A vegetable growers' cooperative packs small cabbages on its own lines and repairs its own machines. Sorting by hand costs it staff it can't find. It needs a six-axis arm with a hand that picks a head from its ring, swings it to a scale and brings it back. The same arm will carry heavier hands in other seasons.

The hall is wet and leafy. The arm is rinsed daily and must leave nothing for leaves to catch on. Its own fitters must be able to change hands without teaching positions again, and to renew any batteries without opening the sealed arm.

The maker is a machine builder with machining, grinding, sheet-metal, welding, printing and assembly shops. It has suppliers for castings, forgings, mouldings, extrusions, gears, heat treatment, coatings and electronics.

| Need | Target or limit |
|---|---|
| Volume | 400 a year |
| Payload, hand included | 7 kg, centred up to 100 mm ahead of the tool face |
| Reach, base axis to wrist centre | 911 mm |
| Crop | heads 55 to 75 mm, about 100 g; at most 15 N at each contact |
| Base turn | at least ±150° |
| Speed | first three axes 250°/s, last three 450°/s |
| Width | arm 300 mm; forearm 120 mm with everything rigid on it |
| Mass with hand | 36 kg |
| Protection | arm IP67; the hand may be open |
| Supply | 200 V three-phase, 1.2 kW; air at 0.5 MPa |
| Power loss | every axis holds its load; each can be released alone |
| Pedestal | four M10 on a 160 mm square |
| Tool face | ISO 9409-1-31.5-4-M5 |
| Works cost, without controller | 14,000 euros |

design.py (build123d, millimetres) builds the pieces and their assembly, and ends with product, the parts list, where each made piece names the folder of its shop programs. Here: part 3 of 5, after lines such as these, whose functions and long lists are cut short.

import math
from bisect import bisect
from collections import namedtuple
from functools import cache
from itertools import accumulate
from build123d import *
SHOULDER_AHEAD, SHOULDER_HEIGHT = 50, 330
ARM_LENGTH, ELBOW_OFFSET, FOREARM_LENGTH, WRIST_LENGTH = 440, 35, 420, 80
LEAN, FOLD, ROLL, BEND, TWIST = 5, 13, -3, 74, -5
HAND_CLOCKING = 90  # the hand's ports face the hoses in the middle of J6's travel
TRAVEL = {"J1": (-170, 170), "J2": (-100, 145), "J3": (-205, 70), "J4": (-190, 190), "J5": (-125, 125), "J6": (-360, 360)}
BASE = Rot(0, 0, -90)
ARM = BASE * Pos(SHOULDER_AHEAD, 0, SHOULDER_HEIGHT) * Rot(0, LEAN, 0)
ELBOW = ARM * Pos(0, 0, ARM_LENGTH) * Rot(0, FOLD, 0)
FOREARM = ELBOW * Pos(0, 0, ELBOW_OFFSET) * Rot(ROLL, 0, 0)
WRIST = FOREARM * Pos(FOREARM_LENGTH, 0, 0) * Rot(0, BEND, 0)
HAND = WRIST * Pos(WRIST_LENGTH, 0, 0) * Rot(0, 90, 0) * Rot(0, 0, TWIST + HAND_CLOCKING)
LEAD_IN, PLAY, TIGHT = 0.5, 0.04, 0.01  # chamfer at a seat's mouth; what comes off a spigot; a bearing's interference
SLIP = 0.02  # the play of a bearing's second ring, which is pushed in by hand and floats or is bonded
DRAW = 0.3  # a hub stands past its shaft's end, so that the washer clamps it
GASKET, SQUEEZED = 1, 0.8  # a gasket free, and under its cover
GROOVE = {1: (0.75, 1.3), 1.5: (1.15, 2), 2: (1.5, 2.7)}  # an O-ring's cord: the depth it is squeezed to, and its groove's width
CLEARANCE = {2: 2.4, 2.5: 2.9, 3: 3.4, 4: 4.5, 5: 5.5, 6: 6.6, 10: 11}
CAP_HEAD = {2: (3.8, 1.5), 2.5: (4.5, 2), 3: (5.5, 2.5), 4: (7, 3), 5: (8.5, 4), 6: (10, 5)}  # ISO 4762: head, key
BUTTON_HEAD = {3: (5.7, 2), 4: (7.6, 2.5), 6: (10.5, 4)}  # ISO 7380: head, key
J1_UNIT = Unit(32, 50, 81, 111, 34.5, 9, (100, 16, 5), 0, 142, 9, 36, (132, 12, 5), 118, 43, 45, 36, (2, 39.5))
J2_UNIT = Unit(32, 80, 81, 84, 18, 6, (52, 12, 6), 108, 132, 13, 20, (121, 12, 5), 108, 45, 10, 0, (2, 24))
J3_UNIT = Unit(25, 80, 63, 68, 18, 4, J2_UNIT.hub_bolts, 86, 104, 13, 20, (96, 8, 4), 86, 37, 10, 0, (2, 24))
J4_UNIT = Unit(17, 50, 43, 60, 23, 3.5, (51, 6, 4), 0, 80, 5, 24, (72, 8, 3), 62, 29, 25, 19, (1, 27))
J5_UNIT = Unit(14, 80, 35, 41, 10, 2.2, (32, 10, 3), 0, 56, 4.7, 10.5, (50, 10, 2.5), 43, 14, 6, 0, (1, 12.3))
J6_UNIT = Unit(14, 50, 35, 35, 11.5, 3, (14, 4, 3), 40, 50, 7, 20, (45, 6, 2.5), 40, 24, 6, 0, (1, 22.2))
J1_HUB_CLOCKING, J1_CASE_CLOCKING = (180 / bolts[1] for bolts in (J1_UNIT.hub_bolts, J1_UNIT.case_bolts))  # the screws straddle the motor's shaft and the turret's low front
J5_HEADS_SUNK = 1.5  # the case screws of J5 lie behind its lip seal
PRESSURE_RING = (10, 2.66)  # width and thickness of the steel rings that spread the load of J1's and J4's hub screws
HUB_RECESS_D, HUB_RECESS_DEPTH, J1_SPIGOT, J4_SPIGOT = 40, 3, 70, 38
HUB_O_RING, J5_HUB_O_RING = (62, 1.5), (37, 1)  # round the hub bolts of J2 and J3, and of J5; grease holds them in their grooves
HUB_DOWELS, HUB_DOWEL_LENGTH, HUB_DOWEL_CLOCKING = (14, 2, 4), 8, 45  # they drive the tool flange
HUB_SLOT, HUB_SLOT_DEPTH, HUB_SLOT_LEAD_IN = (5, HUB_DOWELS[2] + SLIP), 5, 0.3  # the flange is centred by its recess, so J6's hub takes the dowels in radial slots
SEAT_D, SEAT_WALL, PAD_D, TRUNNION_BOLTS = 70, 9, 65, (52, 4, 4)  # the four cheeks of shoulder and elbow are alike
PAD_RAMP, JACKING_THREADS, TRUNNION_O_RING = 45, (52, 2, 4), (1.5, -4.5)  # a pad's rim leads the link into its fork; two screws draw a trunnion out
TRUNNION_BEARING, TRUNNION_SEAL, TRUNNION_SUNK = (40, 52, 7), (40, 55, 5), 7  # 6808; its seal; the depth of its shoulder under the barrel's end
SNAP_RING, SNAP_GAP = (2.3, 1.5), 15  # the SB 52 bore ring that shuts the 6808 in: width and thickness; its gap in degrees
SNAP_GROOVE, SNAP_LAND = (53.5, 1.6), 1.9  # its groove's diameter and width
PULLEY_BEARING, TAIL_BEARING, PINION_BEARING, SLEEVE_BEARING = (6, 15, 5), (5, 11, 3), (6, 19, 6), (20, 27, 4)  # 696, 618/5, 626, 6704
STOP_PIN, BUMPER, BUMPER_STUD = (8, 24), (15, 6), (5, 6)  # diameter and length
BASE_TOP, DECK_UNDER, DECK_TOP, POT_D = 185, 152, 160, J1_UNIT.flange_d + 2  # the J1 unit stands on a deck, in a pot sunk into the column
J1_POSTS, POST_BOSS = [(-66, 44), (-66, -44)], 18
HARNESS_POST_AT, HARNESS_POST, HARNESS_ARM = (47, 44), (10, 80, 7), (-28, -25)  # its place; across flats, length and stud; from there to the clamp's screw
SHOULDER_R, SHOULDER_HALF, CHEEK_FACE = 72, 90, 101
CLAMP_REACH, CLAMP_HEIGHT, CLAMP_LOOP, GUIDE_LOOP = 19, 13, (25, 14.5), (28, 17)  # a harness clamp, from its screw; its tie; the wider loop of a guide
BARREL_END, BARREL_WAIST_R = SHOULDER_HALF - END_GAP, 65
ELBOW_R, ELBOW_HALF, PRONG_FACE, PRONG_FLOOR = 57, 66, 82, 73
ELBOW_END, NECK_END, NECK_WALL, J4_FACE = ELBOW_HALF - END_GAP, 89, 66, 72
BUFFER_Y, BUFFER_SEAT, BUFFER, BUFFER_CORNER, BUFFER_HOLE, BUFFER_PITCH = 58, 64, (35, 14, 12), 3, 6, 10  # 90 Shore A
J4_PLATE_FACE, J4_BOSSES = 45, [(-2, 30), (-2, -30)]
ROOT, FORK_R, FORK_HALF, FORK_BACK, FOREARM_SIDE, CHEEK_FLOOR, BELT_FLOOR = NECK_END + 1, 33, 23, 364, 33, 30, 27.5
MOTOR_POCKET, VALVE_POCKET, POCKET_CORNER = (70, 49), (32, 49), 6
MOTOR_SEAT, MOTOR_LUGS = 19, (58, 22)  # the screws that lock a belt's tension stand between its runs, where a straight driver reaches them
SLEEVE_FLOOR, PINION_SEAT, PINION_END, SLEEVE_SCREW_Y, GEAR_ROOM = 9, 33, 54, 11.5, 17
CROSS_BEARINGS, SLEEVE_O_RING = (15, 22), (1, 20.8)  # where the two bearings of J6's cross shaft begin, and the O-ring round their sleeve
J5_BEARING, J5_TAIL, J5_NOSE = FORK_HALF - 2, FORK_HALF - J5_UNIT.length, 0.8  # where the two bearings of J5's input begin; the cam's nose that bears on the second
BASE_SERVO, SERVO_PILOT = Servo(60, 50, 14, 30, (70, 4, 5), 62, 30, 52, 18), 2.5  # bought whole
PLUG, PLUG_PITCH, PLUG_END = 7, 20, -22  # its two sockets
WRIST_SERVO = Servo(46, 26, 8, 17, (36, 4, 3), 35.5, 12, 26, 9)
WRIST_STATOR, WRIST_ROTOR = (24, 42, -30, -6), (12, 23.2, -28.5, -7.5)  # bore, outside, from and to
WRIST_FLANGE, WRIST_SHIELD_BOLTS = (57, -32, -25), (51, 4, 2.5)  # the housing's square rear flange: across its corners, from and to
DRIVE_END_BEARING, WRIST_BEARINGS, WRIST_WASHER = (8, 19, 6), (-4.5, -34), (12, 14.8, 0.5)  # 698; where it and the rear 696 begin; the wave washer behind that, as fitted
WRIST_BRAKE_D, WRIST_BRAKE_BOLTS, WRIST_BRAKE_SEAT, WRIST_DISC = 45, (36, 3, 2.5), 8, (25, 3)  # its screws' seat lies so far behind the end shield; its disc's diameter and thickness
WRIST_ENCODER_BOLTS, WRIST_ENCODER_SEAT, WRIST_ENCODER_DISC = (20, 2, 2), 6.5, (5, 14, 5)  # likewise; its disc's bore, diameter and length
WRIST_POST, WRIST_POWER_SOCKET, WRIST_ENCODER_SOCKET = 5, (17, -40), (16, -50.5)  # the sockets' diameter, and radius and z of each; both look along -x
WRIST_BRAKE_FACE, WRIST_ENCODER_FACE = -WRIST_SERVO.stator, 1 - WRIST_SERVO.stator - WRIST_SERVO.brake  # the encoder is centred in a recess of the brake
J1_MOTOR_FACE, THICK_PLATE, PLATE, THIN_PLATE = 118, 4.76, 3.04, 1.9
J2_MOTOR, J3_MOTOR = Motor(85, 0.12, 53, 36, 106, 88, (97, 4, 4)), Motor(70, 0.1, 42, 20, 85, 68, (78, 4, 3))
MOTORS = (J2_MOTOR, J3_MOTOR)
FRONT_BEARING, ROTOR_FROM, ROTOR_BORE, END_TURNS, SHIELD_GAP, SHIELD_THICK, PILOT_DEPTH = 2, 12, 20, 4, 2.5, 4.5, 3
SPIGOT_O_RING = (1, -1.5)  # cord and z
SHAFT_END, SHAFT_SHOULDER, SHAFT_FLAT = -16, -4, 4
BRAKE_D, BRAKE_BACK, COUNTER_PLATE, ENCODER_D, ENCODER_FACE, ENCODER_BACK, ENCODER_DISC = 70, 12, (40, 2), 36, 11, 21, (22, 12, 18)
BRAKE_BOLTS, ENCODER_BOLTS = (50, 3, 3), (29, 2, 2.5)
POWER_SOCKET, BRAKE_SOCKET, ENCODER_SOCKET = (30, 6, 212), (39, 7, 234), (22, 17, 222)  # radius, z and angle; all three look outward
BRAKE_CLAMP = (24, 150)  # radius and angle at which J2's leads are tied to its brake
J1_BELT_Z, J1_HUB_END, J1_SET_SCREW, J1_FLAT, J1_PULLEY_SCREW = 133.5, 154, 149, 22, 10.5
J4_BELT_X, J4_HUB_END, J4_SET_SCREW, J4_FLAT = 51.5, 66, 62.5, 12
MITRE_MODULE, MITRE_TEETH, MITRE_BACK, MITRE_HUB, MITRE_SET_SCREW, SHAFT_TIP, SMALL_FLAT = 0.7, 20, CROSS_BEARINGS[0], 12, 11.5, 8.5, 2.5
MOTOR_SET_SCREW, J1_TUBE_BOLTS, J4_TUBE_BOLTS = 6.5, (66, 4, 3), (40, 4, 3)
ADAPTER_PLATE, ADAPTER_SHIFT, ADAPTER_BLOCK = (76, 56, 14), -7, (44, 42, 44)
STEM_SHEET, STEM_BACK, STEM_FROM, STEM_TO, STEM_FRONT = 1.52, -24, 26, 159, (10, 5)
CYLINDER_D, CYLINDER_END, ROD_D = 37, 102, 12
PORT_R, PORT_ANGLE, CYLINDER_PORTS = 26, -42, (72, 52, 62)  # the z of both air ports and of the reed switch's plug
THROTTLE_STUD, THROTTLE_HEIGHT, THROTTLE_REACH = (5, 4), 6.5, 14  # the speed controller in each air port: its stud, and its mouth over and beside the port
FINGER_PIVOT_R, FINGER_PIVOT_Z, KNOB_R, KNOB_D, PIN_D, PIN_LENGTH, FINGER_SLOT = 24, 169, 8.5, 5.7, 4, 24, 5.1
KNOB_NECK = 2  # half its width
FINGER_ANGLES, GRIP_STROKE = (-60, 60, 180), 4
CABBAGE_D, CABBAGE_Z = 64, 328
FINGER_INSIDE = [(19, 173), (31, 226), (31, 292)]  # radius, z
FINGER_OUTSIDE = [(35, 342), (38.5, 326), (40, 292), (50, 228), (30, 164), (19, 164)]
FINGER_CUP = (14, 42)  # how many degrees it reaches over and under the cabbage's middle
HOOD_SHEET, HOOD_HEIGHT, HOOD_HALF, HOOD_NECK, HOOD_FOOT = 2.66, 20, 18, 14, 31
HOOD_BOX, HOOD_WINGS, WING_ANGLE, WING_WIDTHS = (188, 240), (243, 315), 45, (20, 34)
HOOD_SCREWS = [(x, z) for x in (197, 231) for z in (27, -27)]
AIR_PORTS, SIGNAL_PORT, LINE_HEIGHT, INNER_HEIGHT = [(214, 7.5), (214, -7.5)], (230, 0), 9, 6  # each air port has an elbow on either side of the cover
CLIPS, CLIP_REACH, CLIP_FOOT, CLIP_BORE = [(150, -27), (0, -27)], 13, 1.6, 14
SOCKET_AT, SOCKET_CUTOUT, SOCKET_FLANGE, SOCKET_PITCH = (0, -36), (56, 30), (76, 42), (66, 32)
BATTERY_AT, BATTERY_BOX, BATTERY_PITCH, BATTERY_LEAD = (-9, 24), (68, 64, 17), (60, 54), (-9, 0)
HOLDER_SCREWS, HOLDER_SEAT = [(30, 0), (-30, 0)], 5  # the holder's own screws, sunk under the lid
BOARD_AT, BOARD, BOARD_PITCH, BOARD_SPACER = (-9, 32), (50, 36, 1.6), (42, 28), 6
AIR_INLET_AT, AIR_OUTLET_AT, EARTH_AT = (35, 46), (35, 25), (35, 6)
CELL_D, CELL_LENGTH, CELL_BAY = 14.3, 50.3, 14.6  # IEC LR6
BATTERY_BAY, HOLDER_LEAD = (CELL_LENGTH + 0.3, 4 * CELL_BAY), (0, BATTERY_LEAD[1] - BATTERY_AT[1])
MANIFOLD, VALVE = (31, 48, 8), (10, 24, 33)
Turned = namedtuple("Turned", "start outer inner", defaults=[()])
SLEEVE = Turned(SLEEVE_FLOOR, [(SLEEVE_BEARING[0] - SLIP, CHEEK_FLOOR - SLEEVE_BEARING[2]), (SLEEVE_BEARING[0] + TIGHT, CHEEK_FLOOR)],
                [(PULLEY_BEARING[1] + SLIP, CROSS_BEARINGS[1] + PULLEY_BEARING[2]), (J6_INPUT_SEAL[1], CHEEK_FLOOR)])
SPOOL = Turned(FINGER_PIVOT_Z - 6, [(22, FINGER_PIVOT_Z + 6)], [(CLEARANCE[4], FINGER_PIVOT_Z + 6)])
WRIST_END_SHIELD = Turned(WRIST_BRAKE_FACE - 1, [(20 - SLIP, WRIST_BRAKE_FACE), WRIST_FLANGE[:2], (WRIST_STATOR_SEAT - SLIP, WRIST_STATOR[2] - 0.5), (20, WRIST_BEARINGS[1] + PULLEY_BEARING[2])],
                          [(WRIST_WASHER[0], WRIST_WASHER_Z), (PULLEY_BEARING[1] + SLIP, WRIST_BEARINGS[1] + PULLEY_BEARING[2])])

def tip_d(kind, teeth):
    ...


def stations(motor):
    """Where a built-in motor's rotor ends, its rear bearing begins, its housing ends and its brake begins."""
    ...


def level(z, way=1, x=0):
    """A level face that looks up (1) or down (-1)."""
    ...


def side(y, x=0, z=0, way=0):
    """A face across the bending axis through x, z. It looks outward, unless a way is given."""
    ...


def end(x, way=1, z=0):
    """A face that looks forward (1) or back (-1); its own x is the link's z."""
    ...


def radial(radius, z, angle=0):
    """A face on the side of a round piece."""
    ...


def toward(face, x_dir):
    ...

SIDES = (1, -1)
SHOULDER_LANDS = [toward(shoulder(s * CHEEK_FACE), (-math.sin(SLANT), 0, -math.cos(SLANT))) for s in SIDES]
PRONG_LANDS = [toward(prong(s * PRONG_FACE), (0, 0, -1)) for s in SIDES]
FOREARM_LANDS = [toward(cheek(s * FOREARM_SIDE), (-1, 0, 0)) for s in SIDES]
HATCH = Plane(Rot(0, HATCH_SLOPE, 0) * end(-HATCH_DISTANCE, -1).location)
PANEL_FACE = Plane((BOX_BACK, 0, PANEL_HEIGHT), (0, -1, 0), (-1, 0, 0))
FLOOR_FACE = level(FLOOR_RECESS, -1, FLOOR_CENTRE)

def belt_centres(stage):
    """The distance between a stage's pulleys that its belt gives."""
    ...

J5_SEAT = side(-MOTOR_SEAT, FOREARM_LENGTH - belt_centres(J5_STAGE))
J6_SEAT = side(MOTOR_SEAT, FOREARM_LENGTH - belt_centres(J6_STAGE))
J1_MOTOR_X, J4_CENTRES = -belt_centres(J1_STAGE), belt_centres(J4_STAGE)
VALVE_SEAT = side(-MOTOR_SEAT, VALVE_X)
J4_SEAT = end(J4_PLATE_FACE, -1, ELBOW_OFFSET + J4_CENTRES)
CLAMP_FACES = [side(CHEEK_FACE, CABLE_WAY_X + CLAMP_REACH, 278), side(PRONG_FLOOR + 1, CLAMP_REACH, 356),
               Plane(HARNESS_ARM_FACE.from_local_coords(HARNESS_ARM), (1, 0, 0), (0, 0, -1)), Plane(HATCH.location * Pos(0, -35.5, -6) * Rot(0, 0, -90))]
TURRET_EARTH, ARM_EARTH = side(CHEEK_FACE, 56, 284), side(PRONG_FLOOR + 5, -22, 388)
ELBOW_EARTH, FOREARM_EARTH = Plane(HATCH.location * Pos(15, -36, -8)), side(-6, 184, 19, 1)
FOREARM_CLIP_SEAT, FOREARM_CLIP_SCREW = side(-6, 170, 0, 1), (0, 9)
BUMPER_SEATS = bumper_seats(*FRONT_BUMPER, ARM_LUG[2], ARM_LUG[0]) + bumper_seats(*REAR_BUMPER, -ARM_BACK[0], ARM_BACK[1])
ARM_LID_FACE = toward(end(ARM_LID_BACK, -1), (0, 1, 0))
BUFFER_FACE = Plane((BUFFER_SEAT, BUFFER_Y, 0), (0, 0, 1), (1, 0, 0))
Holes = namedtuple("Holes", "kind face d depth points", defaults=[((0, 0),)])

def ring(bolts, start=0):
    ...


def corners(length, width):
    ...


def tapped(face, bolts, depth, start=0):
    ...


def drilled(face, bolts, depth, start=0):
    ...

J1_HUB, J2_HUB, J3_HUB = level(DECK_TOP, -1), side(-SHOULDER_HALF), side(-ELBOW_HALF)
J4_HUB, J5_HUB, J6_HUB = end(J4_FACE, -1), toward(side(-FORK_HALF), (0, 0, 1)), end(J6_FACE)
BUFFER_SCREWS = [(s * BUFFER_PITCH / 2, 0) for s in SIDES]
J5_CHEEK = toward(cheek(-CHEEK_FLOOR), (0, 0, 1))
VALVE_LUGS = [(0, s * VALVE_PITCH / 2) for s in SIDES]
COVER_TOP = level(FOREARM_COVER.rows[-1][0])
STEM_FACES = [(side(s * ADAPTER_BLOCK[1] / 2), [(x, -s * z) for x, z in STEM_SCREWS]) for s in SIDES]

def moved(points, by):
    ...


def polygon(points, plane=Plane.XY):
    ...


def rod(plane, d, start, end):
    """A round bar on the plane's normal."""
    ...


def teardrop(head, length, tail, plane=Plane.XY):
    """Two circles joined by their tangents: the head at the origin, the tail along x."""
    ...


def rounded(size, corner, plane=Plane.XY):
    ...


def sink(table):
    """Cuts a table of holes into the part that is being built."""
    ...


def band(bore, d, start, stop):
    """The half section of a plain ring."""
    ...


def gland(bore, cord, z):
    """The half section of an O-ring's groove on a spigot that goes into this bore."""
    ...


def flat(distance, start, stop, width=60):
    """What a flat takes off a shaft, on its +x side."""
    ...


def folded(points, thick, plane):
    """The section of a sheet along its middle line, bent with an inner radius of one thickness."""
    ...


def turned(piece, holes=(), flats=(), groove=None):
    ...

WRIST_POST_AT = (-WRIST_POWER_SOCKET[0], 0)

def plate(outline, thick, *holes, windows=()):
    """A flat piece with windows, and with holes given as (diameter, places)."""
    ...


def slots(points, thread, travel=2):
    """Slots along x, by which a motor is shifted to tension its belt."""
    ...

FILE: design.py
def motor_plate(outline, thick, servo, *holes, windows=()):
    return plate(outline, thick, (servo.pilot_d + 0.4, [(0, 0)]), (CLEARANCE[servo.bolts[2]], ring(servo.bolts, 45)), *holes, windows=windows)


def make_j1_motor_plate():
    return motor_plate(rounded((66, 106), 8), THICK_PLATE, BASE_SERVO, windows=slots(moved(J1_POSTS, (-J1_MOTOR_X, 0)), 6, 4))


def make_j4_motor_plate():
    half = [(17.5, 18), (8, 24), (3, 35), (-7, 35), (-10, 24), (-17.5, 18)]
    outline = polygon(half + [(x, -y) for x, y in half[::-1]])
    return motor_plate(outline.fillet_2d(3, outline.vertices()), PLATE, WRIST_SERVO, windows=slots(J4_BOSSES, 4, 1.2))


def make_wrist_motor_plate():
    return motor_plate(rounded((MOTOR_POCKET[0] - 2, MOTOR_POCKET[1] - 1), POCKET_CORNER), PLATE, WRIST_SERVO, windows=slots(corners(*MOTOR_LUGS), 3, 1.6))


def pressure_ring(unit):
    (circle, _, thread), (width, thick) = unit.hub_bolts, PRESSURE_RING
    return plate(Face(Wire.make_circle((circle + width) / 2)), thick, (circle - width, [(0, 0)]), (CLEARANCE[thread], ring(unit.hub_bolts)))


def make_j1_pressure_ring():
    return pressure_ring(J1_UNIT)


def make_j4_pressure_ring():
    return pressure_ring(J4_UNIT)


def make_buffer():
    return plate(rounded(BUFFER[:2], BUFFER_CORNER), BUFFER[2], (BUFFER_HOLE, BUFFER_SCREWS))


def make_buffer_clamp():
    return plate(rounded((BUFFER_PITCH + 10, BUFFER[1]), 3), THIN_PLATE, (CLEARANCE[4], BUFFER_SCREWS))


def wing_tip(width):
    """Where a wing of the hood ends, on the middle line of the sheet."""
    return HOOD_HALF + width * math.cos(math.radians(WING_ANGLE)), HOOD_HEIGHT - width * math.sin(math.radians(WING_ANGLE))


HOOD_HOLES = [Holes("drill", level(0, -1), CLEARANCE[3], HOOD_SHEET + 0.5, HOOD_SCREWS)]


def make_hood():
    foot, (narrow, wide) = HOOD_SHEET / 2, WING_WIDTHS
    both = lambda half: [(-y, z) for y, z in half[::-1]] + half
    with BuildPart() as part:
        for half, (start, stop) in (([(HOOD_HALF, HOOD_HEIGHT), (HOOD_HALF, foot), (HOOD_FOOT, foot)], HOOD_BOX),
                                    ([(HOOD_NECK, HOOD_HEIGHT)], (HOOD_BOX[1], HOOD_WINGS[0])),
                                    ([(HOOD_HALF, HOOD_HEIGHT), wing_tip(wide)], HOOD_WINGS)):
            extrude(folded(both(half), HOOD_SHEET, Plane.YZ.offset(start)), stop - start, dir=(1, 0, 0))
        for s in SIDES:
            corner = [(x, s * wing_tip(w)[0], wing_tip(w)[1]) for x, w in ((HOOD_WINGS[0], narrow), (HOOD_WINGS[1], wide), (HOOD_WINGS[0], wide + 5))]
            extrude(polygon(corner), HOOD_SHEET, both=True, mode=Mode.SUBTRACT)
        sink(HOOD_HOLES)
    return part.part


def make_stem():
    half, back = (ADAPTER_BLOCK[1] + STEM_SHEET) / 2, STEM_BACK - STEM_SHEET / 2
    top, bottom = STEM_FRONT
    with BuildPart() as part:
        extrude(folded([(top, half), (back, half), (back, -half), (top, -half)], STEM_SHEET, level(STEM_FROM)), STEM_TO - STEM_FROM, dir=(0, 0, 1))
        extrude(polygon([(top, ADAPTER_BLOCK[2]), (top, STEM_TO), (bottom, STEM_TO)], Plane.XZ), 2 * half, both=True, mode=Mode.SUBTRACT)
        sink([Holes("drill", face.offset(STEM_SHEET), CLEARANCE[4], STEM_SHEET, points) for face, points in STEM_FACES])
    return part.part


def finger_blank():
    """A bell crank: the knob runs in the spool, the hollow at the tip cups the cabbage. Its x is the radius, its y runs along the hand."""
    above, below = FINGER_PIVOT_Z - KNOB_NECK, FINGER_PIVOT_Z + KNOB_NECK
    with BuildPart() as part:
        with BuildSketch():
            with BuildLine():
                cup = CenterArc((0, CABBAGE_Z), CABBAGE_D / 2, -FINGER_CUP[0], sum(FINGER_CUP))
                Polyline((KNOB_R, below), (13, below), *FINGER_INSIDE, cup @ 0)
                tip = RadiusArc(cup @ 1, cup @ 1 + Vector(4.3, 0).rotate(Axis.Z, FINGER_CUP[1]), 2.2)
                Polyline(tip @ 1, *FINGER_OUTSIDE, (13, above), (KNOB_R, above), (KNOB_R, below))
            make_face()
            with Locations((KNOB_R, FINGER_PIVOT_Z)):
                Circle(KNOB_D / 2)
        extrude(amount=THICK_PLATE)
    return part.part


FINGER_HOLES = [Holes("drill", level(THICK_PLATE), PIN_D + 0.1, THICK_PLATE + 0.5, [(FINGER_PIVOT_R, FINGER_PIVOT_Z)])]


def make_finger():
    with BuildPart() as part:
        add(finger_blank())
        sink(FINGER_HOLES)
    return part.part


def make_backup_board():
    return plate(Face.make_rect(*BOARD[:2]), BOARD[2], (3.2, corners(*BOARD_PITCH)))


# ---------------------------------------------------------------- bought parts

FLEX, RUNNING = 0.6, 0.05  # a flexspline's wall; the gap between the parts of a unit
LIP, JACKET = 0.3, 0.1  # how far a seal's lip is stretched, and its rubber jacket squeezed


def lathed(points, holes=(), grooves=()):
    with BuildPart() as part:
        revolve(polygon(points, Plane.XZ), Axis.Z)
        for groove in grooves:
            revolve(groove, Axis.Z, mode=Mode.SUBTRACT)
        sink(holes)
    return part.part


def plain_ring(bore, d, start, stop):
    return lathed([(bore / 2, start), (d / 2, start), (d / 2, stop), (bore / 2, stop)])


@cache
def fastener(name):
    """A screw by its name in the standard, such as ISO4762 M4x12."""
    standard, size = name.split(" M")
    d, length = map(float, size.split("x"))
    shank = [(0, -length), (0.38 * d, -length), (d / 2, 0.12 * d - length), (d / 2, 0)]
    head, key = {"ISO4762": CAP_HEAD, "ISO7380": BUTTON_HEAD}.get(standard, {d: (d, d / 2)})[d]
    top = {"ISO4762": d, "ISO7380": 0.55 * d}.get(standard, 0)
    with BuildPart() as part:
        with BuildSketch(Plane.XZ):
            with BuildLine():
                if standard == "ISO7380":
                    Polyline((0.2 * head, top), (0, top), *shank, (head / 2, 0), (head / 2, 0.08 * d))
                    RadiusArc((head / 2, 0.08 * d), (0.2 * head, top), -0.6 * head)
                else:
                    Polyline(*shank, *([(head / 2, 0), (head / 2, 0.9 * d), (0.45 * head, top)] if top else []), (0, top), close=True)
            make_face()
        revolve(axis=Axis.Z)
        with BuildSketch(level(top)):
            RegularPolygon(key / 2, 6, major_radius=False)
        extrude(amount=-(0.55 if standard == "ISO4762" else 0.37) * d, mode=Mode.SUBTRACT)
    return part.part


def inner_ring(bearing):
    bore, d, width = bearing
    return plain_ring(bore, bore + 0.32 * (d - bore), 0, width)


def outer_ring(bearing):
    bore, d, width = bearing
    return turned(Turned(0, [(d, width)], [(bore + 0.32 * (d - bore) + 2 * RUNNING, width)]))


def lip_seal(seal):
    inner, outer, width = seal[0] / 2, seal[1] / 2 + JACKET, seal[2]
    third = (outer - inner) / 3
    return lathed([(inner + third / 2, 0), (outer, 0), (outer, width), (outer - third, width), (outer - third, width / 3), (inner + 1.4 * third, width / 3),
                   (inner + third, 0.9 * width), (inner, 0.9 * width), (inner - LIP, 0.75 * width), (inner, 0.6 * width)])


def o_ring(bore, cord):
    with BuildPart() as part:
        Torus((bore + cord) / 2, cord / 2)
    return part.part


def ring_in(seat_d, cord, _):
    """Bore and cord of the O-ring that seals a spigot in this seat."""
    return seat_d - 2 * GROOVE[cord][0], cord


def race(unit):
    """A unit's crossed-roller bearing: radius, middle, half diagonal; then where its hub ends, and where its case begins."""
    roller = unit.roller / math.sqrt(2)
    return unit.hub_d / 2, unit.hub_end - roller - 0.5, roller, unit.hub_end, 2.5 if unit.nose_d else unit.flange_from


def input_rings(unit):
    """What a hollow unit's input shaft runs in, each as bore, outside, start and end: its seal, the bearing in the hub and the bearing in the case."""
    width = unit.size / 5
    return [(unit.shaft_d + PLAY, unit.shaft_d + 2 * width, start, start + width) for start in (-PILOT_DEPTH, unit.size / 2.8 - width, unit.hub_end + 0.5)]


def hub_holes(unit):
    return [tapped(level(0, -1), unit.hub_bolts, 2.2 * unit.hub_bolts[2] if unit.size > 14 or unit.nose_d else 3.5)]


def case_holes(unit, rear_bolts, start):
    return [drilled(level(unit.flange_from, -1), unit.case_bolts, unit.flange_to - unit.flange_from),
            *([Holes("drill", level(unit.flange_from, -1), 4.8, J5_HEADS_SUNK, ring(unit.case_bolts))] if unit is J5_UNIT else []),
            *([tapped(level(unit.length), rear_bolts, 9 if unit.nose_d else 3.8, start)] if rear_bolts else [])]


def unit_hub(unit, centring, face_ring=None):
    """The inner ring: with the flexspline cup and a centring recess, or in a hat type with the circular spline and a spigot, or a recess if it is not hollow."""
    r, middle, roller, stop, _ = race(unit)
    teeth, mouth = unit.teeth_d / 2, unit.length - 5
    outside = [(r, 0), (r, middle - roller), (r - roller, middle), (r, middle + roller), (r, stop)]
    if unit.nose_d:
        front = [(0, HUB_RECESS_DEPTH), (centring / 2, HUB_RECESS_DEPTH), (centring / 2, 0)] if centring else [(0, 0)]
        back = [(0.6 * teeth, stop), (0.6 * teeth, stop + 1), (teeth, stop + 1), (teeth, mouth), (teeth - FLEX, mouth), (teeth - FLEX, stop + 1 + FLEX),
                (teeth / 4.5, stop + 1 + FLEX), (teeth / 4.5, stop - 3), (0, stop - 3)]
    else:
        bore, plate_end = unit.shaft_d / 2 + (RUNNING if unit.bore else 2), unit.size / 2.8
        depth = -PILOT_DEPTH if unit.bore else 2
        radius = (centring - PLAY * bool(unit.bore)) / 2
        front = [(bore, depth), (radius, depth), (radius, 0)]
        back = [(teeth + RUNNING, stop), (teeth + RUNNING, plate_end), (bore, plate_end)]
    grooves = [band(*seat) for seat in input_rings(unit)[:2]] if unit.bore else []
    if face_ring:
        deep, wide = GROOVE[face_ring[1]]
        grooves.append(band(sum(face_ring) - wide, sum(face_ring) + wide, 0, deep))
    return lathed(front + outside + back, hub_holes(unit), grooves)

def j6_hub():
    """J6's inner ring, with the slots for the tool flange's dowels."""
    with BuildPart() as part:
        add(unit_hub(J6_UNIT, 0))
        with BuildSketch(level(0, -1)):
            with PolarLocations(HUB_DOWELS[0] / 2, HUB_DOWELS[1], HUB_DOWEL_CLOCKING):
                SlotOverall(*HUB_SLOT)
        extrude(amount=-HUB_SLOT_DEPTH, mode=Mode.SUBTRACT)
        chamfer(part.edges(Select.LAST).group_by(Axis.Z)[0], HUB_SLOT_LEAD_IN)
    return part.part


def unit_case(unit, rear_d, rear_bolts=None, start=0):
    """The outer ring and flange: with the circular spline, or in a hat type with the flexspline. rear_d is the opening in its back."""
    r, middle, roller, stop, begin = race(unit)
    r, teeth, seal, pilot, back = r + RUNNING, unit.teeth_d / 2, unit.size / 10, (unit.pilot_d - PLAY) / 2, unit.length
    nose = [(unit.nose_d / 2, begin), (unit.nose_d / 2, unit.flange_from)] if unit.nose_d else []
    outside = [(r, stop + 0.5), (r, middle + roller), (r + roller, middle), (r, middle - roller), (r, begin + seal), (r + seal, begin + seal), (r + seal, begin), *nose,
               (unit.flange_d / 2, unit.flange_from), (unit.flange_d / 2, unit.flange_to), (pilot, unit.flange_to), (pilot, back - 0.3), (pilot - 0.3, back), (rear_d / 2, back)]
    if unit.nose_d:
        floor, clear = back - PILOT_DEPTH - 0.2, max(teeth, r) + 1
        inside = [(rear_d / 2, floor), (teeth + RUNNING, floor), (teeth + RUNNING, floor - unit.size / 2.5), (clear, floor - unit.size / 2.5), (clear, stop + 0.5)]
    else:
        mouth = unit.size / 2.8 + 0.5
        inside = [(rear_d / 2, stop + 0.5), (teeth - FLEX, stop + 0.5), (teeth - FLEX, mouth), (teeth, mouth), (teeth, stop + 0.5)]
    seats = [input_rings(unit)[2][1:]] if unit.bore else [(TAIL_BEARING[1] - TIGHT, back - TAIL_BEARING[2], back)] if unit is J5_UNIT else []
    return lathed(outside + inside, case_holes(unit, rear_bolts, start), [gland(unit.pilot_d, *unit.o_ring), *(band(rear_d - 1, *seat) for seat in seats)])


def unit_rollers(unit):
    r, middle, roller, *_ = race(unit)
    return lathed([(r + RUNNING + x * roller, middle + z * roller) for x, z in ((1, 0), (0, 1), (-1, 0), (0, -1))])


def unit_seal(unit):
    r, *_, begin = race(unit)
    return plain_ring(2 * r - unit.size / 28, 2 * (r + RUNNING + unit.size / 10), begin, begin + unit.size / 10)


def input_seal(unit):
    _, d, start, stop = input_rings(unit)[0]
    return Pos(0, 0, start) * lip_seal((unit.shaft_d, d, stop - start))


def input_bearing(unit):
    bore, d, start, stop = input_rings(unit)[1]
    return plain_ring(bore, d, 0, stop - start)


def wave_generator(unit, start, stop, across):
    """The cam on its hub, which runs from start to stop. The hub, or its bore, has a flat this far across from the axis."""
    width = unit.size / 3.5
    cam = unit.length - 5 - width if unit.nose_d else unit.size / 2.8 + 0.5
    with BuildPart() as part:
        revolve(band(unit.bore or 1.2 * unit.shaft_d, unit.teeth_d - 2 * (FLEX + RUNNING), cam, cam + width), Axis.Z)
        if unit.bore:
            revolve(band(unit.bore, unit.shaft_d - PLAY / 2, start, stop), Axis.Z)
            add(flat(across, start, -2 * PILOT_DEPTH), mode=Mode.SUBTRACT)
        else:
            add(rod(Plane.XY, 1.7 * unit.shaft_d, start, stop))
            add(rod(Plane.XY, unit.shaft_d, start, stop) - flat(across, start, stop), mode=Mode.SUBTRACT)
    return part.part


def j5_wave_generator():
    """Its hub has a nose at each end, and is clamped between the inner rings of the input's two bearings."""
    front, cam, rear = FORK_HALF - J5_BEARING, J5_UNIT.size / 2.8 + 0.5, J5_UNIT.length - TAIL_BEARING[2]
    with BuildPart() as part:
        add(wave_generator(J5_UNIT, cam, rear - J5_NOSE, SMALL_FLAT))
        revolve(band(J5_UNIT.shaft_d, 8.5, front, cam), Axis.Z)
        revolve(band(TAIL_BEARING[0], 6.9, rear - J5_NOSE, rear), Axis.Z)
    return part.part


def servo_holes(servo):
    return [tapped(level(0), servo.bolts, 2 * servo.bolts[2], 45)]


def servo_outline(servo, plane):
    return plane * (Face.make_rect(servo.side, servo.side) & Face(Wire.make_circle(0.65 * servo.side)))


def servo_stator(servo):
    with BuildPart() as part:
        extrude(servo_outline(servo, Plane.XY), -servo.stator)
        add(rod(Plane.XY, servo.pilot_d, 0, SERVO_PILOT))
        with Locations([(-(servo.side + PLUG) / 2, s * PLUG_PITCH / 2, PLUG_END + 5) for s in SIDES]):
            Box(PLUG, PLUG - 1, 10)
        add(rod(Plane.XY, servo.shaft_d + 2 * RUNNING, -servo.stator, 3), mode=Mode.SUBTRACT)
        add(rod(Plane.XY, servo.side / 2 + 1, -servo.stator, -6), mode=Mode.SUBTRACT)
        sink(servo_holes(servo))
    return part.part


def servo_rotor(servo):
    with BuildPart() as part:
        add(rod(Plane.XY, servo.shaft_d - PLAY / 2, -servo.stator - servo.brake - servo.encoder / 2, servo.shaft))
        add(rod(Plane.XY, servo.side / 2, RUNNING - servo.stator, -6 - RUNNING))
        add(flat(servo.shaft_d / 2 - 0.5, 3.5, servo.shaft), mode=Mode.SUBTRACT)
    return part.part


def servo_brake(servo):
    with BuildPart() as part:
        extrude(servo_outline(servo, level(-servo.stator)), -servo.brake)
        add(rod(level(-servo.stator), servo.shaft_d + 2 * RUNNING, -servo.brake, 0), mode=Mode.SUBTRACT)
    return part.part


def servo_encoder(servo):
    face = -servo.stator - servo.brake
    r, bore, back = servo.encoder_d / 2, servo.shaft_d / 2 + RUNNING, face - servo.encoder
    return lathed([(bore, face), (r, face), (r, back + 1.5), (r - 1.5, back), (0, back), (0, back + 2), (bore, back + 2)])


def motor_pulley_holes(servo, set_screw):
    return [Holes("tap", radial(1.25 * servo.shaft_d, set_screw), 3 if servo is WRIST_SERVO else 4, 0.75 * servo.shaft_d + 1)]


def motor_pulley(servo, stage, belt_from, set_screw):
    start, low, high = set_screw - (3 if servo is WRIST_SERVO else 4), belt_from - 0.2, belt_from + stage.width + 0.2
    hub, tip, bore = 1.25 * servo.shaft_d, tip_d(stage.kind, stage.motor_teeth) / 2, servo.shaft_d / 2
    rim = tip + 2.5
    return lathed([(bore, start), (hub, start), (hub, low - 0.8), (rim, low - 0.8), (rim, low), (tip, low), (tip, high), (rim, high), (rim, high + 0.8), (bore, high + 0.8)],
                  motor_pulley_holes(servo, set_screw))


def belt(stage):
    """A toothed belt's back, lying on the tips of both pulleys."""
    back, centres = stage.kind[-1], belt_centres(stage)
    driven, motor = (tip_d(stage.kind, teeth) / 2 for teeth in (stage.teeth, stage.motor_teeth))
    return plate(teardrop(driven + back, centres, motor + back), stage.width, windows=[teardrop(driven + 0.02, centres, motor + 0.02)])


MITRE_HOLES = [Holes("tap", radial(MITRE_HUB / 2, MITRE_SET_SCREW), 3, 3.5)]


def mitre_gear():
    """Its cones meet at the origin; a tooth is centred on +x."""
    m, r = MITRE_MODULE, MITRE_MODULE * MITRE_TEETH / 2
    heel = lambda height, half=0: Vector(r + height * m / math.sqrt(2), half * m, r - height * m / math.sqrt(2))
    flank = [(-1.5, 0.9), (-0.6, 0.88), (0, 0.73), (1, 0.3)]  # height and half thickness, in modules
    tooth = [heel(h, w) for h, w in flank] + [heel(h, -w) for h, w in flank[::-1]]
    root, toe, bore = heel(-1.25), 0.68, PULLEY_BEARING[0] / 2
    with BuildPart() as part:
        revolve(polygon([(bore, toe * root.Z), (toe * root.X, toe * root.Z), (root.X, root.Z), (MITRE_HUB / 2, root.Z + 1), (MITRE_HUB / 2, MITRE_BACK - 1),
                         (bore + 1, MITRE_BACK - 1), (bore + 1, MITRE_BACK), (bore, MITRE_BACK)], Plane.XZ), Axis.Z)
        with PolarLocations(0, MITRE_TEETH):
            add(Solid.make_loft([Wire.make_polygon([p * k for p in tooth]) for k in (1, toe)], True))
        sink(MITRE_HOLES)
    return part.part


def frameless_stator(motor):
    """The wound stack, with the angled socket that passes the end shield."""
    (rotor_to, *_, brake), post = stations(motor), radial(*POWER_SOCKET).origin
    with BuildPart() as part:
        revolve(band(motor.bore, motor.stator_d, ROTOR_FROM - END_TURNS, rotor_to + END_TURNS), Axis.Z)
        add(rod(Plane((post.X, post.Y, 0)), PLUG - 0.2, rotor_to + END_TURNS, brake + post.Z + PLUG / 2))
    return part.part


def frameless_rotor(motor):
    return plain_ring(ROTOR_BORE, motor.bore - 1, ROTOR_FROM, ROTOR_FROM + motor.stack)


BRAKE_CLAMP_FACE = Plane(Rot(0, 0, BRAKE_CLAMP[1] - 90) * Pos(CLAMP_REACH, BRAKE_CLAMP[0], BRAKE_BACK))
BRAKE_HOLES = [drilled(level(BRAKE_BACK), BRAKE_BOLTS, BRAKE_BACK), Holes("drill", level(BRAKE_BACK), 6, BRAKE_BOLTS[2], ring(BRAKE_BOLTS)),
               Holes("drill", level(BRAKE_BACK), ENCODER_D + SLIP, BRAKE_BACK - ENCODER_FACE), tapped(level(ENCODER_FACE), ENCODER_BOLTS, 5.5, 90), Holes("tap", BRAKE_CLAMP_FACE, 3, 5.5)]


def brake_body():
    """The magnet body, closed by its counter plate, with its socket and a notch for the motor's."""
    (plate_d, plate_thick), post = COUNTER_PLATE, radial(*POWER_SOCKET)
    spigot = (plate_d - SLIP) / 2
    with BuildPart() as part:
        add(lathed([(6.5, 0), (6.5, 0.1 - plate_thick), (spigot, 0.1 - plate_thick), (spigot, 0), (BRAKE_D / 2, 0), (BRAKE_D / 2, BRAKE_BACK), (6, BRAKE_BACK), (6, 3.5), (18.5, 3.5), (18.5, 0)], BRAKE_HOLES))
        extrude(teardrop(5, 10, 7, Plane(post.origin, post.z_dir, (0, 0, 1))), BRAKE_BACK, both=True, mode=Mode.SUBTRACT)
        add(rod(radial(*BRAKE_SOCKET), PLUG - 1, -5, 0))
    return part.part


def brake_disc(d, start, stop, bore, across):
    with BuildPart() as part:
        add(rod(Plane.XY, d, start, stop))
        add(rod(Plane.XY, bore, start, stop) - flat(across, start, stop), mode=Mode.SUBTRACT)
    return part.part


def encoder_body():
    with BuildPart() as part:
        add(rod(Plane.XY, ENCODER_D, ENCODER_FACE, ENCODER_BACK))
        add(rod(radial(*ENCODER_SOCKET), PLUG - 1, -5, 0))
        add(rod(Plane.XY, ENCODER_DISC[0] + 1, ENCODER_FACE, ENCODER_DISC[2] + 1), mode=Mode.SUBTRACT)
        sink([drilled(level(ENCODER_BACK), ENCODER_BOLTS, ENCODER_BACK - ENCODER_FACE, 90), Holes("drill", level(ENCODER_BACK), 4.8, ENCODER_BOLTS[2], ring(ENCODER_BOLTS, 90))])
    return part.part


def wrist_stator():
    """The potted stack, with the angled socket that passes the end shield."""
    with BuildPart() as part:
        revolve(band(*WRIST_STATOR), Axis.Z)
        add(rod(Plane(WRIST_POST_AT), WRIST_POST, WRIST_POWER_SOCKET[1] - WRIST_POST, WRIST_STATOR[2]))
    return part.part


WRIST_DISC_Z = WRIST_BRAKE_FACE - 2 - WRIST_DISC[1]
WRIST_BRAKE_HOLES = [drilled(level(WRIST_BRAKE_FACE), WRIST_BRAKE_BOLTS, WRIST_SERVO.brake), Holes("spot", level(WRIST_BRAKE_FACE - WRIST_BRAKE_SEAT, -1), 5, 5, ring(WRIST_BRAKE_BOLTS)),
                     Holes("spot", level(WRIST_ENCODER_FACE, -1), WRIST_SERVO.encoder_d + SLIP, 1), tapped(level(WRIST_ENCODER_FACE, -1), WRIST_ENCODER_BOLTS, 4.2, 90)]


def wrist_brake():
    """The magnet body, closed by its counter plate, which the end shield centres; a notch clears the motor's socket."""
    with BuildPart() as part:
        revolve(band(8, WRIST_BRAKE_D, WRIST_BRAKE_FACE - WRIST_SERVO.brake, WRIST_BRAKE_FACE), Axis.Z)
        add([rod(Plane.XY, WRIST_END_SHIELD.outer[0][0] + SLIP, WRIST_DISC_Z, WRIST_BRAKE_FACE),
             rod(level(WRIST_DISC_Z), WRIST_DISC[0] + 1, -0.1, WRIST_DISC[1] + 0.1)], mode=Mode.SUBTRACT)
        extrude(teardrop(3, 8, 4, Plane((*WRIST_POST_AT, WRIST_BRAKE_FACE), (-1, 0, 0), (0, 0, 1))), WRIST_SERVO.brake, both=True, mode=Mode.SUBTRACT)
        sink(WRIST_BRAKE_HOLES)
    return part.part


def wrist_encoder():
    face, (reach, z) = level(WRIST_ENCODER_FACE, -1), WRIST_ENCODER_SOCKET
    with BuildPart() as part:
        add([rod(face, WRIST_SERVO.encoder_d, 0, WRIST_SERVO.encoder), rod(radial(reach, z, 180), WRIST_POST, -5, 0)])
        add(rod(face, WRIST_ENCODER_DISC[1] + 1, 0, WRIST_ENCODER_DISC[2] + 2), mode=Mode.SUBTRACT)
        sink([drilled(face.offset(WRIST_ENCODER_SEAT), WRIST_ENCODER_BOLTS, WRIST_ENCODER_SEAT, 90), Holes("spot", face.offset(WRIST_ENCODER_SEAT), 4.2, 3, ring(WRIST_ENCODER_BOLTS, 90))])
    return part.part


def bumper():
    (d, height), (thread, length) = BUMPER, BUMPER_STUD
    with BuildPart() as part:
        add(rod(Plane.XY, d, 0, height))
        fillet(part.edges().sort_by(Axis.Z)[-1], 1.5)
        add(rod(Plane.XY, thread, -length, 0))
    return part.part


def main_socket():
    with BuildPart() as part:
        add(plate(rounded(SOCKET_FLANGE, 4), 4, (CLEARANCE[4], corners(*SOCKET_PITCH))))
        extrude(rounded([v - 0.6 for v in SOCKET_CUTOUT], 3, level(-THICK_PLATE - SQUEEZED - 1)), 30)
        with Locations([(x, 0, 17) for x in (-18, 18)]):
            Cylinder(2, SOCKET_CUTOUT[1] + 6, rotation=(90, 0, 0))
        extrude(rounded([v - 6 for v in SOCKET_CUTOUT], 2, level(10)), 20, mode=Mode.SUBTRACT)
    return part.part


def battery_holder():
    with BuildPart() as part:
        add(plate(rounded(BATTERY_BOX[:2], 4), BATTERY_BOX[2], (CLEARANCE[3], corners(*BATTERY_PITCH))))
        extrude(rounded(BATTERY_BAY, 0.3, level(BATTERY_BOX[2])), -CELL_D, mode=Mode.SUBTRACT)
        add(rod(Plane((*HOLDER_LEAD, 0)), 6, -THICK_PLATE - SQUEEZED - 2, 0))
        sink([Holes("spot", level(HOLDER_SEAT), 5.8, BATTERY_BOX[2], HOLDER_SCREWS), Holes("drill", level(HOLDER_SEAT), CLEARANCE[3], HOLDER_SEAT, HOLDER_SCREWS)])
    return part.part


def cell():
    r = CELL_D / 2
    return lathed([(0, 0), (r - 0.4, 0), (r, 0.5), (r, 48.6), (r - 0.4, 49.1), (2.55, 49.1), (2.55, CELL_LENGTH), (0, CELL_LENGTH)])


def air_union():
    with BuildPart() as part:
        with BuildSketch():
            RegularPolygon(7, 6, major_radius=False)
        extrude(amount=5)
        add(rod(Plane.XY, 10, -THICK_PLATE - 4, 16))
        Hole(2)
    return part.part


def elbow_fitting(line_d, stud_length, height=LINE_HEIGHT):
    """Its mouth looks along -x."""
    mouth = end(0, -1, height)
    with BuildPart() as part:
        add(rod(Plane.XY, 6, -stud_length, 0))
        with BuildSketch():
            RegularPolygon(4.5, 6, major_radius=False)
        extrude(amount=height + 5.5)
        add(rod(mouth, 9.8, 0, 12))
        add([rod(Plane.XY, 3, -stud_length, height), rod(mouth, 3.5, -2, 3), rod(mouth, line_d, 3, 12)], mode=Mode.SUBTRACT)
    return part.part


def speed_controller():
    """An elbow with a needle, locked by a nut, that throttles the air on its way out of the cylinder. Its mouth looks along +y."""
    (thread, length), mouth, top = THROTTLE_STUD, side(0, 0, THROTTLE_HEIGHT, 1), 2 * THROTTLE_HEIGHT
    with BuildPart() as part:
        add([rod(Plane.XY, thread, -length, top + 10), rod(Plane.XY, 9.6, 0, top), rod(mouth, 9, 0, THROTTLE_REACH)])
        with BuildSketch(level(top)):
            RegularPolygon(4, 6, major_radius=False)
        extrude(amount=5)
        add([rod(Plane.XY, 2.5, -length, THROTTLE_HEIGHT), rod(mouth, 3.5, -2, 5), rod(mouth, HOSE[0], 5, THROTTLE_REACH)], mode=Mode.SUBTRACT)
    return part.part


def line_clip():
    with BuildPart() as part:
        add(plate(Pos(0, 4.5) * Face.make_rect(9, 17), CLIP_FOOT, (CLEARANCE[3], [(0, 0)])))
        loop = Plane((0, CLIP_REACH, LINE_HEIGHT), z_dir=(1, 0, 0))
        add(rod(loop, CLIP_BORE + 3, -4.5, 4.5))
        add(rod(loop, CLIP_BORE, -4.5, 4.5), mode=Mode.SUBTRACT)
    return part.part


def harness_clamp(size):
    loop = side(0, -CLAMP_REACH, CLAMP_HEIGHT, 1)
    with BuildPart() as part:
        add(plate(Pos(-CLAMP_REACH / 2, 0) * Face.make_rect(CLAMP_REACH + 8, 8), CLIP_FOOT, (CLEARANCE[3], [(0, 0)])))
        add(rod(level(0, 1, -CLAMP_REACH), 6, 0, CLAMP_HEIGHT))
        extrude(rounded([v + 2 for v in size], 5, loop), 4, both=True)
        extrude(rounded(size, 4, loop), 4, both=True, mode=Mode.SUBTRACT)
    return part.part


POST_HOLES = [Holes("tap", level(HARNESS_POST[1]), 6, 10)]


def harness_post():
    flats, length, stud_length = HARNESS_POST
    with BuildPart() as part:
        with BuildSketch():
            RegularPolygon(flats / 2, 6, major_radius=False)
        extrude(amount=length)
        add(rod(Plane.XY, 6, -stud_length, 0))
        sink(POST_HOLES)
    return part.part


def valve_manifold():
    return plate(rounded(MANIFOLD[:2], POCKET_CORNER), MANIFOLD[2], (CLEARANCE[3], VALVE_LUGS))


def valve():
    with BuildPart() as part:
        extrude(rounded((VALVE[0] - 0.2, VALVE[1]), 1), -VALVE[2])
    return part.part


PISTON_Z, PISTON = 58, (32, 8)
ROD_HOLES = [Holes("tap", level(SPOOL.start), 4, 10)]
PORT_HOLES = [Holes("tap", radial(PORT_R, z, PORT_ANGLE), THROTTLE_STUD[0], THROTTLE_STUD[1] + 1.5) for z in CYLINDER_PORTS[:2]]


def cylinder_body():
    top = ADAPTER_BLOCK[2]
    with BuildPart() as part:
        add(turned(Turned(top - 12, [(10, top), (CYLINDER_D, CYLINDER_END)])))
        add([rod(radial(0, z, PORT_ANGLE), d, 0, PORT_R) for z, d in zip(CYLINDER_PORTS, (10, 10, PLUG))])
        add(rod(Plane.XY, PISTON[0], PISTON_Z - 1, PISTON_Z + PISTON[1] + GRIP_STROKE), mode=Mode.SUBTRACT)
        add(rod(Plane.XY, ROD_D, PISTON_Z, CYLINDER_END), mode=Mode.SUBTRACT)
        sink(PORT_HOLES)
    return part.part


def cylinder_rod():
    return turned(Turned(PISTON_Z, [(PISTON[0] - 2 * RUNNING, PISTON_Z + PISTON[1]), (ROD_D - 2 * PLAY, SPOOL.start)]), ROD_HOLES)


def snap_ring():
    (width, thick), d = SNAP_RING, SNAP_GROOVE[0]
    with BuildPart() as part:
        revolve(band(d - 2 * width, d, 0, thick), Axis.Z, 360 - SNAP_GAP)
    return part.part


def dowel(d, length):
    return lathed([(0, 0), (0.4 * d, 0), (d / 2, 0.1 * d), (d / 2, length - 0.1 * d), (0.4 * d, length), (0, length)])


def cabbage():
    with BuildPart() as part:
        Sphere(CABBAGE_D / 2)
    return part.part


# ---------------------------------------------------------------- where the pieces stand


def on(frame, face, lift=0):
    return frame * face.offset(lift).location


def into(frame, face, depth=0):
    """A place on a face, with z pointing into it."""
    return on(frame, face, -depth) * Rot(180, 0, 0)


def spread(place, points, z=0):
    return [place * Pos(x, y, z) for x, y in points]


SHOULDER, ELBOW_FORK = BASE * Pos(SHOULDER_AHEAD, 0, SHOULDER_HEIGHT), ARM * Pos(0, 0, ARM_LENGTH)
NECK, WRIST_FORK = ELBOW * Pos(0, 0, ELBOW_OFFSET), FOREARM * Pos(FOREARM_LENGTH, 0, 0)
UNITS = dict(zip(TRAVEL, (J1_UNIT, J2_UNIT, J3_UNIT, J4_UNIT, J5_UNIT, J6_UNIT)))
CASE = dict(zip(TRAVEL, (into(BASE, J1_HUB) * Rot(0, 0, J1_CASE_CLOCKING), into(ARM, J2_HUB), into(ELBOW, J3_HUB), into(FOREARM, J4_HUB), into(WRIST, J5_HUB), into(WRIST, J6_HUB))))
HUB = dict(zip(TRAVEL, (into(BASE, J1_HUB) * Rot(0, 0, J1_HUB_CLOCKING), into(SHOULDER, J2_HUB), into(ELBOW_FORK, J3_HUB), into(NECK, J4_HUB) * Rot(0, 0, 30),
                        into(WRIST_FORK, J5_HUB), CASE["J6"] * Rot(0, 0, -TWIST - HAND_CLOCKING))))
CASE_BACKS = {"J1": (35, J1_TUBE_BOLTS, 0), "J2": (J2_MOTOR.pilot, J2_MOTOR.ties, 45), "J3": (J3_MOTOR.pilot, J3_MOTOR.ties, 45),
              "J4": (18, J4_TUBE_BOLTS, 0), "J5": (9, None, 0), "J6": (34.5, None, 0)}
BEHIND = {joint: CASE[joint] * Pos(0, 0, unit.length) for joint, unit in UNITS.items()}
BUILT_IN = [BEHIND["J2"], BEHIND["J3"]]
BRAKES = [place * Pos(0, 0, stations(motor)[3]) for place, motor in zip(BUILT_IN, MOTORS)]
HUB_CAPS, TRUNNIONS = ([on(fork, side(s * (half + SEAT_WALL))) for fork, half in ((SHOULDER, SHOULDER_HALF), (ELBOW_FORK, ELBOW_HALF))] for s in (-1, 1))
BARREL_MOUTHS = [into(ARM, side(BARREL_END)), into(ELBOW, side(ELBOW_END))]
J1_MOTOR = BASE * Pos(J1_MOTOR_X, 0, J1_MOTOR_FACE)
J4_AXIS = on(NECK, end(0))
J4_MOTOR = J4_AXIS * Pos(J4_CENTRES, 0, J4_PLATE_FACE - PLATE)
BELT_MOTORS = [on(FOREARM, J5_SEAT), on(FOREARM, J6_SEAT)]
SMALL_SERVOS, SMALL_ROTORS = [J4_MOTOR * Rot(0, 0, -90), *BELT_MOTORS], [J4_MOTOR, *BELT_MOTORS]
DRIVE_END_BEARINGS, BRAKE_END_BEARINGS = ([place * Pos(0, 0, z) for place in SMALL_SERVOS] for z in WRIST_BEARINGS)
SMALL_AXES = [("J4", "elbow"), ("J5", "forearm"), ("J6", "forearm")]  # each with the link that carries its motor
J5_INPUT, J6_CROSS, J6_INPUT = on(WRIST, toward(side(0, way=-1), (0, 0, 1))), on(WRIST, side(0, way=1)), on(WRIST, end(0)) * Rot(0, 0, 180 / MITRE_TEETH)
PULLEY_BEARINGS, TAIL_BEARING_PLACE = [J5_INPUT * Pos(0, 0, J5_BEARING), *(J6_CROSS * Pos(0, 0, y) for y in CROSS_BEARINGS[::-1])], J5_INPUT * Pos(0, 0, J5_TAIL)
GEAR_BEARING_PLACE, PINION_BEARING_PLACE = (J6_INPUT * Pos(0, 0, x) for x in (MITRE_BACK, PINION_SEAT))
ROTOR_BEARINGS = [place * Pos(0, 0, z) for place, motor in zip(BUILT_IN, MOTORS) for z in (FRONT_BEARING, stations(motor)[1])]
TRUNNION_BEARINGS = [mouth * Pos(0, 0, TRUNNION_SUNK) for mouth in BARREL_MOUTHS]
SLEEVE_BEARING_PLACE = J6_CROSS * Pos(0, 0, CHEEK_FLOOR - SLEEVE_BEARING[2])
SHOULDER_COVERS, PRONG_COVERS, FOREARM_COVERS = ([on(frame, land, SQUEEZED) for land in lands] for frame, lands in ((BASE, SHOULDER_LANDS), (ARM, PRONG_LANDS), (FOREARM, FOREARM_LANDS)))
ELBOW_COVER, FLOOR_PLATE, PANEL_INSIDE = on(ELBOW, HATCH, SQUEEZED), on(BASE, FLOOR_FACE, SQUEEZED), on(BASE, PANEL_FACE, SQUEEZED)
UNDER = Pos(0, 0, -(GASKET + SQUEEZED) / 2)  # from a cover to its gasket
PANEL_OUTSIDE = PANEL_INSIDE * Pos(0, 0, THICK_PLATE)
SOCKET, BATTERY = (PANEL_OUTSIDE * Pos(*at, SQUEEZED) for at in (SOCKET_AT, BATTERY_AT))
BATTERY_LID, ARM_LID_PLACE = BATTERY * Pos(0, 0, BATTERY_BOX[2] + SQUEEZED), on(ARM, ARM_LID_FACE, SQUEEZED)
EARTHS = [PANEL_INSIDE * Pos(EARTH_AT) * Rot(0, 180, 0), on(BASE, TURRET_EARTH), on(ARM, ARM_EARTH), on(ELBOW, ELBOW_EARTH), on(FOREARM, FOREARM_EARTH)]
BOARD_PLACE = PANEL_INSIDE * Pos(*BOARD_AT, -BOARD_SPACER) * Rot(0, 180, 0)
SERVICE_FACE = on(FOREARM_COVERS[0], COVER_TOP)
INNER_ELBOWS = [place * Rot(0, 180, 0) for place in spread(FOREARM_COVERS[0], AIR_PORTS)]
HARNESS_CLAMPS = [on(frame, face) for frame, face in zip((BASE, ARM, BASE, ELBOW, BRAKES[0]), (*CLAMP_FACES, BRAKE_CLAMP_FACE))]
HARNESS_CLIP = on(FOREARM, FOREARM_CLIP_SEAT) * Pos(FOREARM_CLIP_SCREW)
BUMPERS = [on(BASE, seat) for seat in BUMPER_SEATS]
VALVE_BANK, BUFFER_PLACE = on(FOREARM, VALVE_SEAT), on(ELBOW, BUFFER_FACE)
THROTTLES = [on(HAND, holes.face) for holes in PORT_HOLES]
FINGERS = [HAND * Rot(0, 0, a) * Rot(90, 0, 0) for a in FINGER_ANGLES]

# O-rings: bore and cord, and their places
O_RINGS = {
    **{f"{joint} O-ring": (ring_in(unit.pilot_d, *unit.o_ring), [CASE[joint] * Pos(0, 0, unit.o_ring[1])]) for joint, unit in UNITS.items()},
    "Hub O-ring": (HUB_O_RING, [HUB[joint] * Pos(0, 0, GROOVE[HUB_O_RING[1]][0] / 2) for joint in ("J2", "J3")]),
    "J5 hub O-ring": (J5_HUB_O_RING, [HUB["J5"] * Pos(0, 0, GROOVE[J5_HUB_O_RING[1]][0] / 2)]),
    **{name: (ring_in(motor.pilot, *SPIGOT_O_RING), [place * Pos(0, 0, SPIGOT_O_RING[1])]) for name, motor, place in zip(("J2 motor O-ring", "Motor O-ring"), MOTORS, BUILT_IN)},
    "Trunnion O-ring": (ring_in(TRUNNION_BEARING[0], *TRUNNION_O_RING), [place * Pos(0, 0, TRUNNION_O_RING[1]) for place in TRUNNIONS]),
    "Sleeve O-ring": (ring_in(SLEEVE_BEARING[0], *SLEEVE_O_RING), [J6_CROSS * Pos(0, 0, SLEEVE_O_RING[1])]),
}


def o_rings(name):
    size, places = O_RINGS[name]
    return each(places, o_ring(*size))


def case_screws(joint):
    unit = UNITS[joint]
    return spread(on(CASE[joint], level(unit.flange_from, -1)), ring(unit.case_bolts))


def set_screw(place, z, flat_at, length):
    return [on(place, radial(flat_at + length, z))]


# Sets of screws: the body that carries them, the screw, and its places. Cap screws are class 12.9 and button heads 10.9, all nickel-plated.
# Every thread is set with a sealing threadlocker, which also closes those that pass through a wall.
SCREWS = {
    "J1 hub": ("base", "ISO4762 M5x20", spread(on(BASE, level(DECK_UNDER, -1), PRESSURE_RING[1]), ring(J1_UNIT.hub_bolts, J1_HUB_CLOCKING))),
    "J1 case": ("turret", "ISO4762 M5x35", case_screws("J1")),
    "J1 tube": ("turret", "ISO4762 M3x6", spread(BEHIND["J1"], ring(J1_TUBE_BOLTS), 3)),
    "J1 motor": ("base", "ISO4762 M5x12", spread(J1_MOTOR, ring(BASE_SERVO.bolts, 45), THICK_PLATE)),
    "J1 plate": ("base", "ISO4762 M6x45", spread(on(BASE, level(J1_MOTOR_FACE, -1)), J1_POSTS)),
    "J1 pulley": ("J1 input", "ISO4026 M4x10", set_screw(BASE, J1_SET_SCREW, J1_FLAT, 10)),
    "J1 motor pulley": ("J1 motor", "ISO4026 M4x10", set_screw(J1_MOTOR, J1_PULLEY_SCREW, BASE_SERVO.shaft_d / 2 - 0.5, 10)),
    "J2 case": ("upper arm", "ISO4762 M5x16", case_screws("J2")),
    "J3 case": ("elbow", "ISO4762 M4x16", case_screws("J3")),
    **{f"{joint} {name}": screws for k, (joint, fork, barrel) in enumerate((("J2", "turret", "upper arm"), ("J3", "upper arm", "elbow"))) for name, screws in {
        "hub": (fork, "ISO4762 M6x25", spread(HUB_CAPS[k], ring(J2_UNIT.hub_bolts), 4)),
        "trunnion": (fork, "ISO4762 M4x12", spread(TRUNNIONS[k], ring(TRUNNION_BOLTS, 45), 4)),
        "clamp": (fork, "ISO4762 M3x6", [HARNESS_CLAMPS[k] * Pos(0, 0, CLIP_FOOT)]),
        "ties": (barrel, ("ISO4762 M4x65", "ISO4762 M3x50")[k], spread(BRAKES[k], ring(MOTORS[k].ties, 45))),
        "brake": (barrel, "ISO4762 M3x14", spread(BRAKES[k], ring(BRAKE_BOLTS), BRAKE_BACK - BRAKE_BOLTS[2])),
        "encoder": (barrel, "ISO4762 M2.5x12", spread(BRAKES[k], ring(ENCODER_BOLTS, 90), ENCODER_BACK - ENCODER_BOLTS[2])),
        "cam": (f"{joint} motor", "ISO4762 M4x8", [on(BUILT_IN[k], level(SHAFT_END - DRAW - 1, -1))])}.items()},
    "J4 hub": ("elbow", "ISO4762 M4x16", spread(on(NECK, end(NECK_WALL, -1), PRESSURE_RING[1]), ring(J4_UNIT.hub_bolts, 30))),
    "J4 case": ("forearm", "ISO4762 M3x25", case_screws("J4")),
    "J4 tube": ("forearm", "ISO4762 M3x6", spread(BEHIND["J4"], ring(J4_TUBE_BOLTS), 3)),
    "J4 motor": ("elbow", "ISO4762 M3x8", spread(J4_MOTOR, ring(WRIST_SERVO.bolts, 45), PLATE)),
    "J4 plate": ("elbow", "ISO4762 M4x12", spread(on(ELBOW, J4_SEAT, PLATE), J4_BOSSES)),
    "J4 pulley": ("J4 input", "ISO4026 M3x5", set_screw(J4_AXIS, J4_SET_SCREW, J4_FLAT, 5)),
    "J4 motor pulley": ("J4 motor", "ISO4026 M3x6", set_screw(J4_MOTOR, MOTOR_SET_SCREW, WRIST_SERVO.shaft_d / 2 - 0.5, 6)),
    "J5 case": ("wrist", "ISO4762 M2.5x10", [place * Pos(0, 0, -J5_HEADS_SUNK) for place in case_screws("J5")]),
    "J6 case": ("wrist", "ISO4762 M2.5x20", case_screws("J6")),
    **{f"{joint} {name}": screws for joint, motor in zip(("J5", "J6"), BELT_MOTORS) for name, screws in {
        "motor": ("forearm", "ISO4762 M3x8", spread(motor, ring(WRIST_SERVO.bolts, 45), PLATE)),
        "plate": ("forearm", "ISO4762 M3x8", spread(motor, corners(*MOTOR_LUGS), PLATE)),
        "motor pulley": (f"{joint} motor", "ISO4026 M3x6", set_screw(motor, MOTOR_SET_SCREW, WRIST_SERVO.shaft_d / 2 - 0.5, 6))}.items()},
    **{f"{joint} {name}": screws for (joint, link), motor in zip(SMALL_AXES, SMALL_SERVOS) for name, screws in {
        "shield": (link, "ISO4762 M2.5x10", spread(on(motor, level(WRIST_BRAKE_FACE, -1)), ring(WRIST_SHIELD_BOLTS, 45))),
        "brake": (link, "ISO4762 M2.5x12", spread(on(motor, level(WRIST_BRAKE_FACE, -1)), ring(WRIST_BRAKE_BOLTS), WRIST_BRAKE_SEAT)),
        "encoder": (link, "ISO4762 M2x10", spread(on(motor, level(WRIST_ENCODER_FACE, -1)), ring(WRIST_ENCODER_BOLTS, 90), WRIST_ENCODER_SEAT))}.items()},
    "J5 cam": ("J5 input", "ISO4762 M2.5x6", [on(J5_INPUT, level(J5_TAIL - 0.8, -1))]),
    "J5 hub": ("forearm", "ISO7380 M3x8", spread(on(FOREARM, J5_CHEEK, -2), ring(J5_UNIT.hub_bolts))),
    "sleeve": ("wrist", "ISO4026 M4x20", [WRIST * Pos(0, SLEEVE_SCREW_Y, SLEEVE.outer[0][0] / 2 + 20)]),
    "cross gear": ("J6 cross shaft", "ISO4026 M3x3", set_screw(J6_CROSS, MITRE_SET_SCREW, SMALL_FLAT, 3)),
    "pinion gear": ("J6 input", "ISO4026 M3x3", set_screw(J6_INPUT, MITRE_SET_SCREW, SMALL_FLAT, 3)),
    "J6 cam": ("J6 input", "ISO4762 M2.5x6", [J6_INPUT * Pos(0, 0, PINION_END + DRAW + 0.8)]),
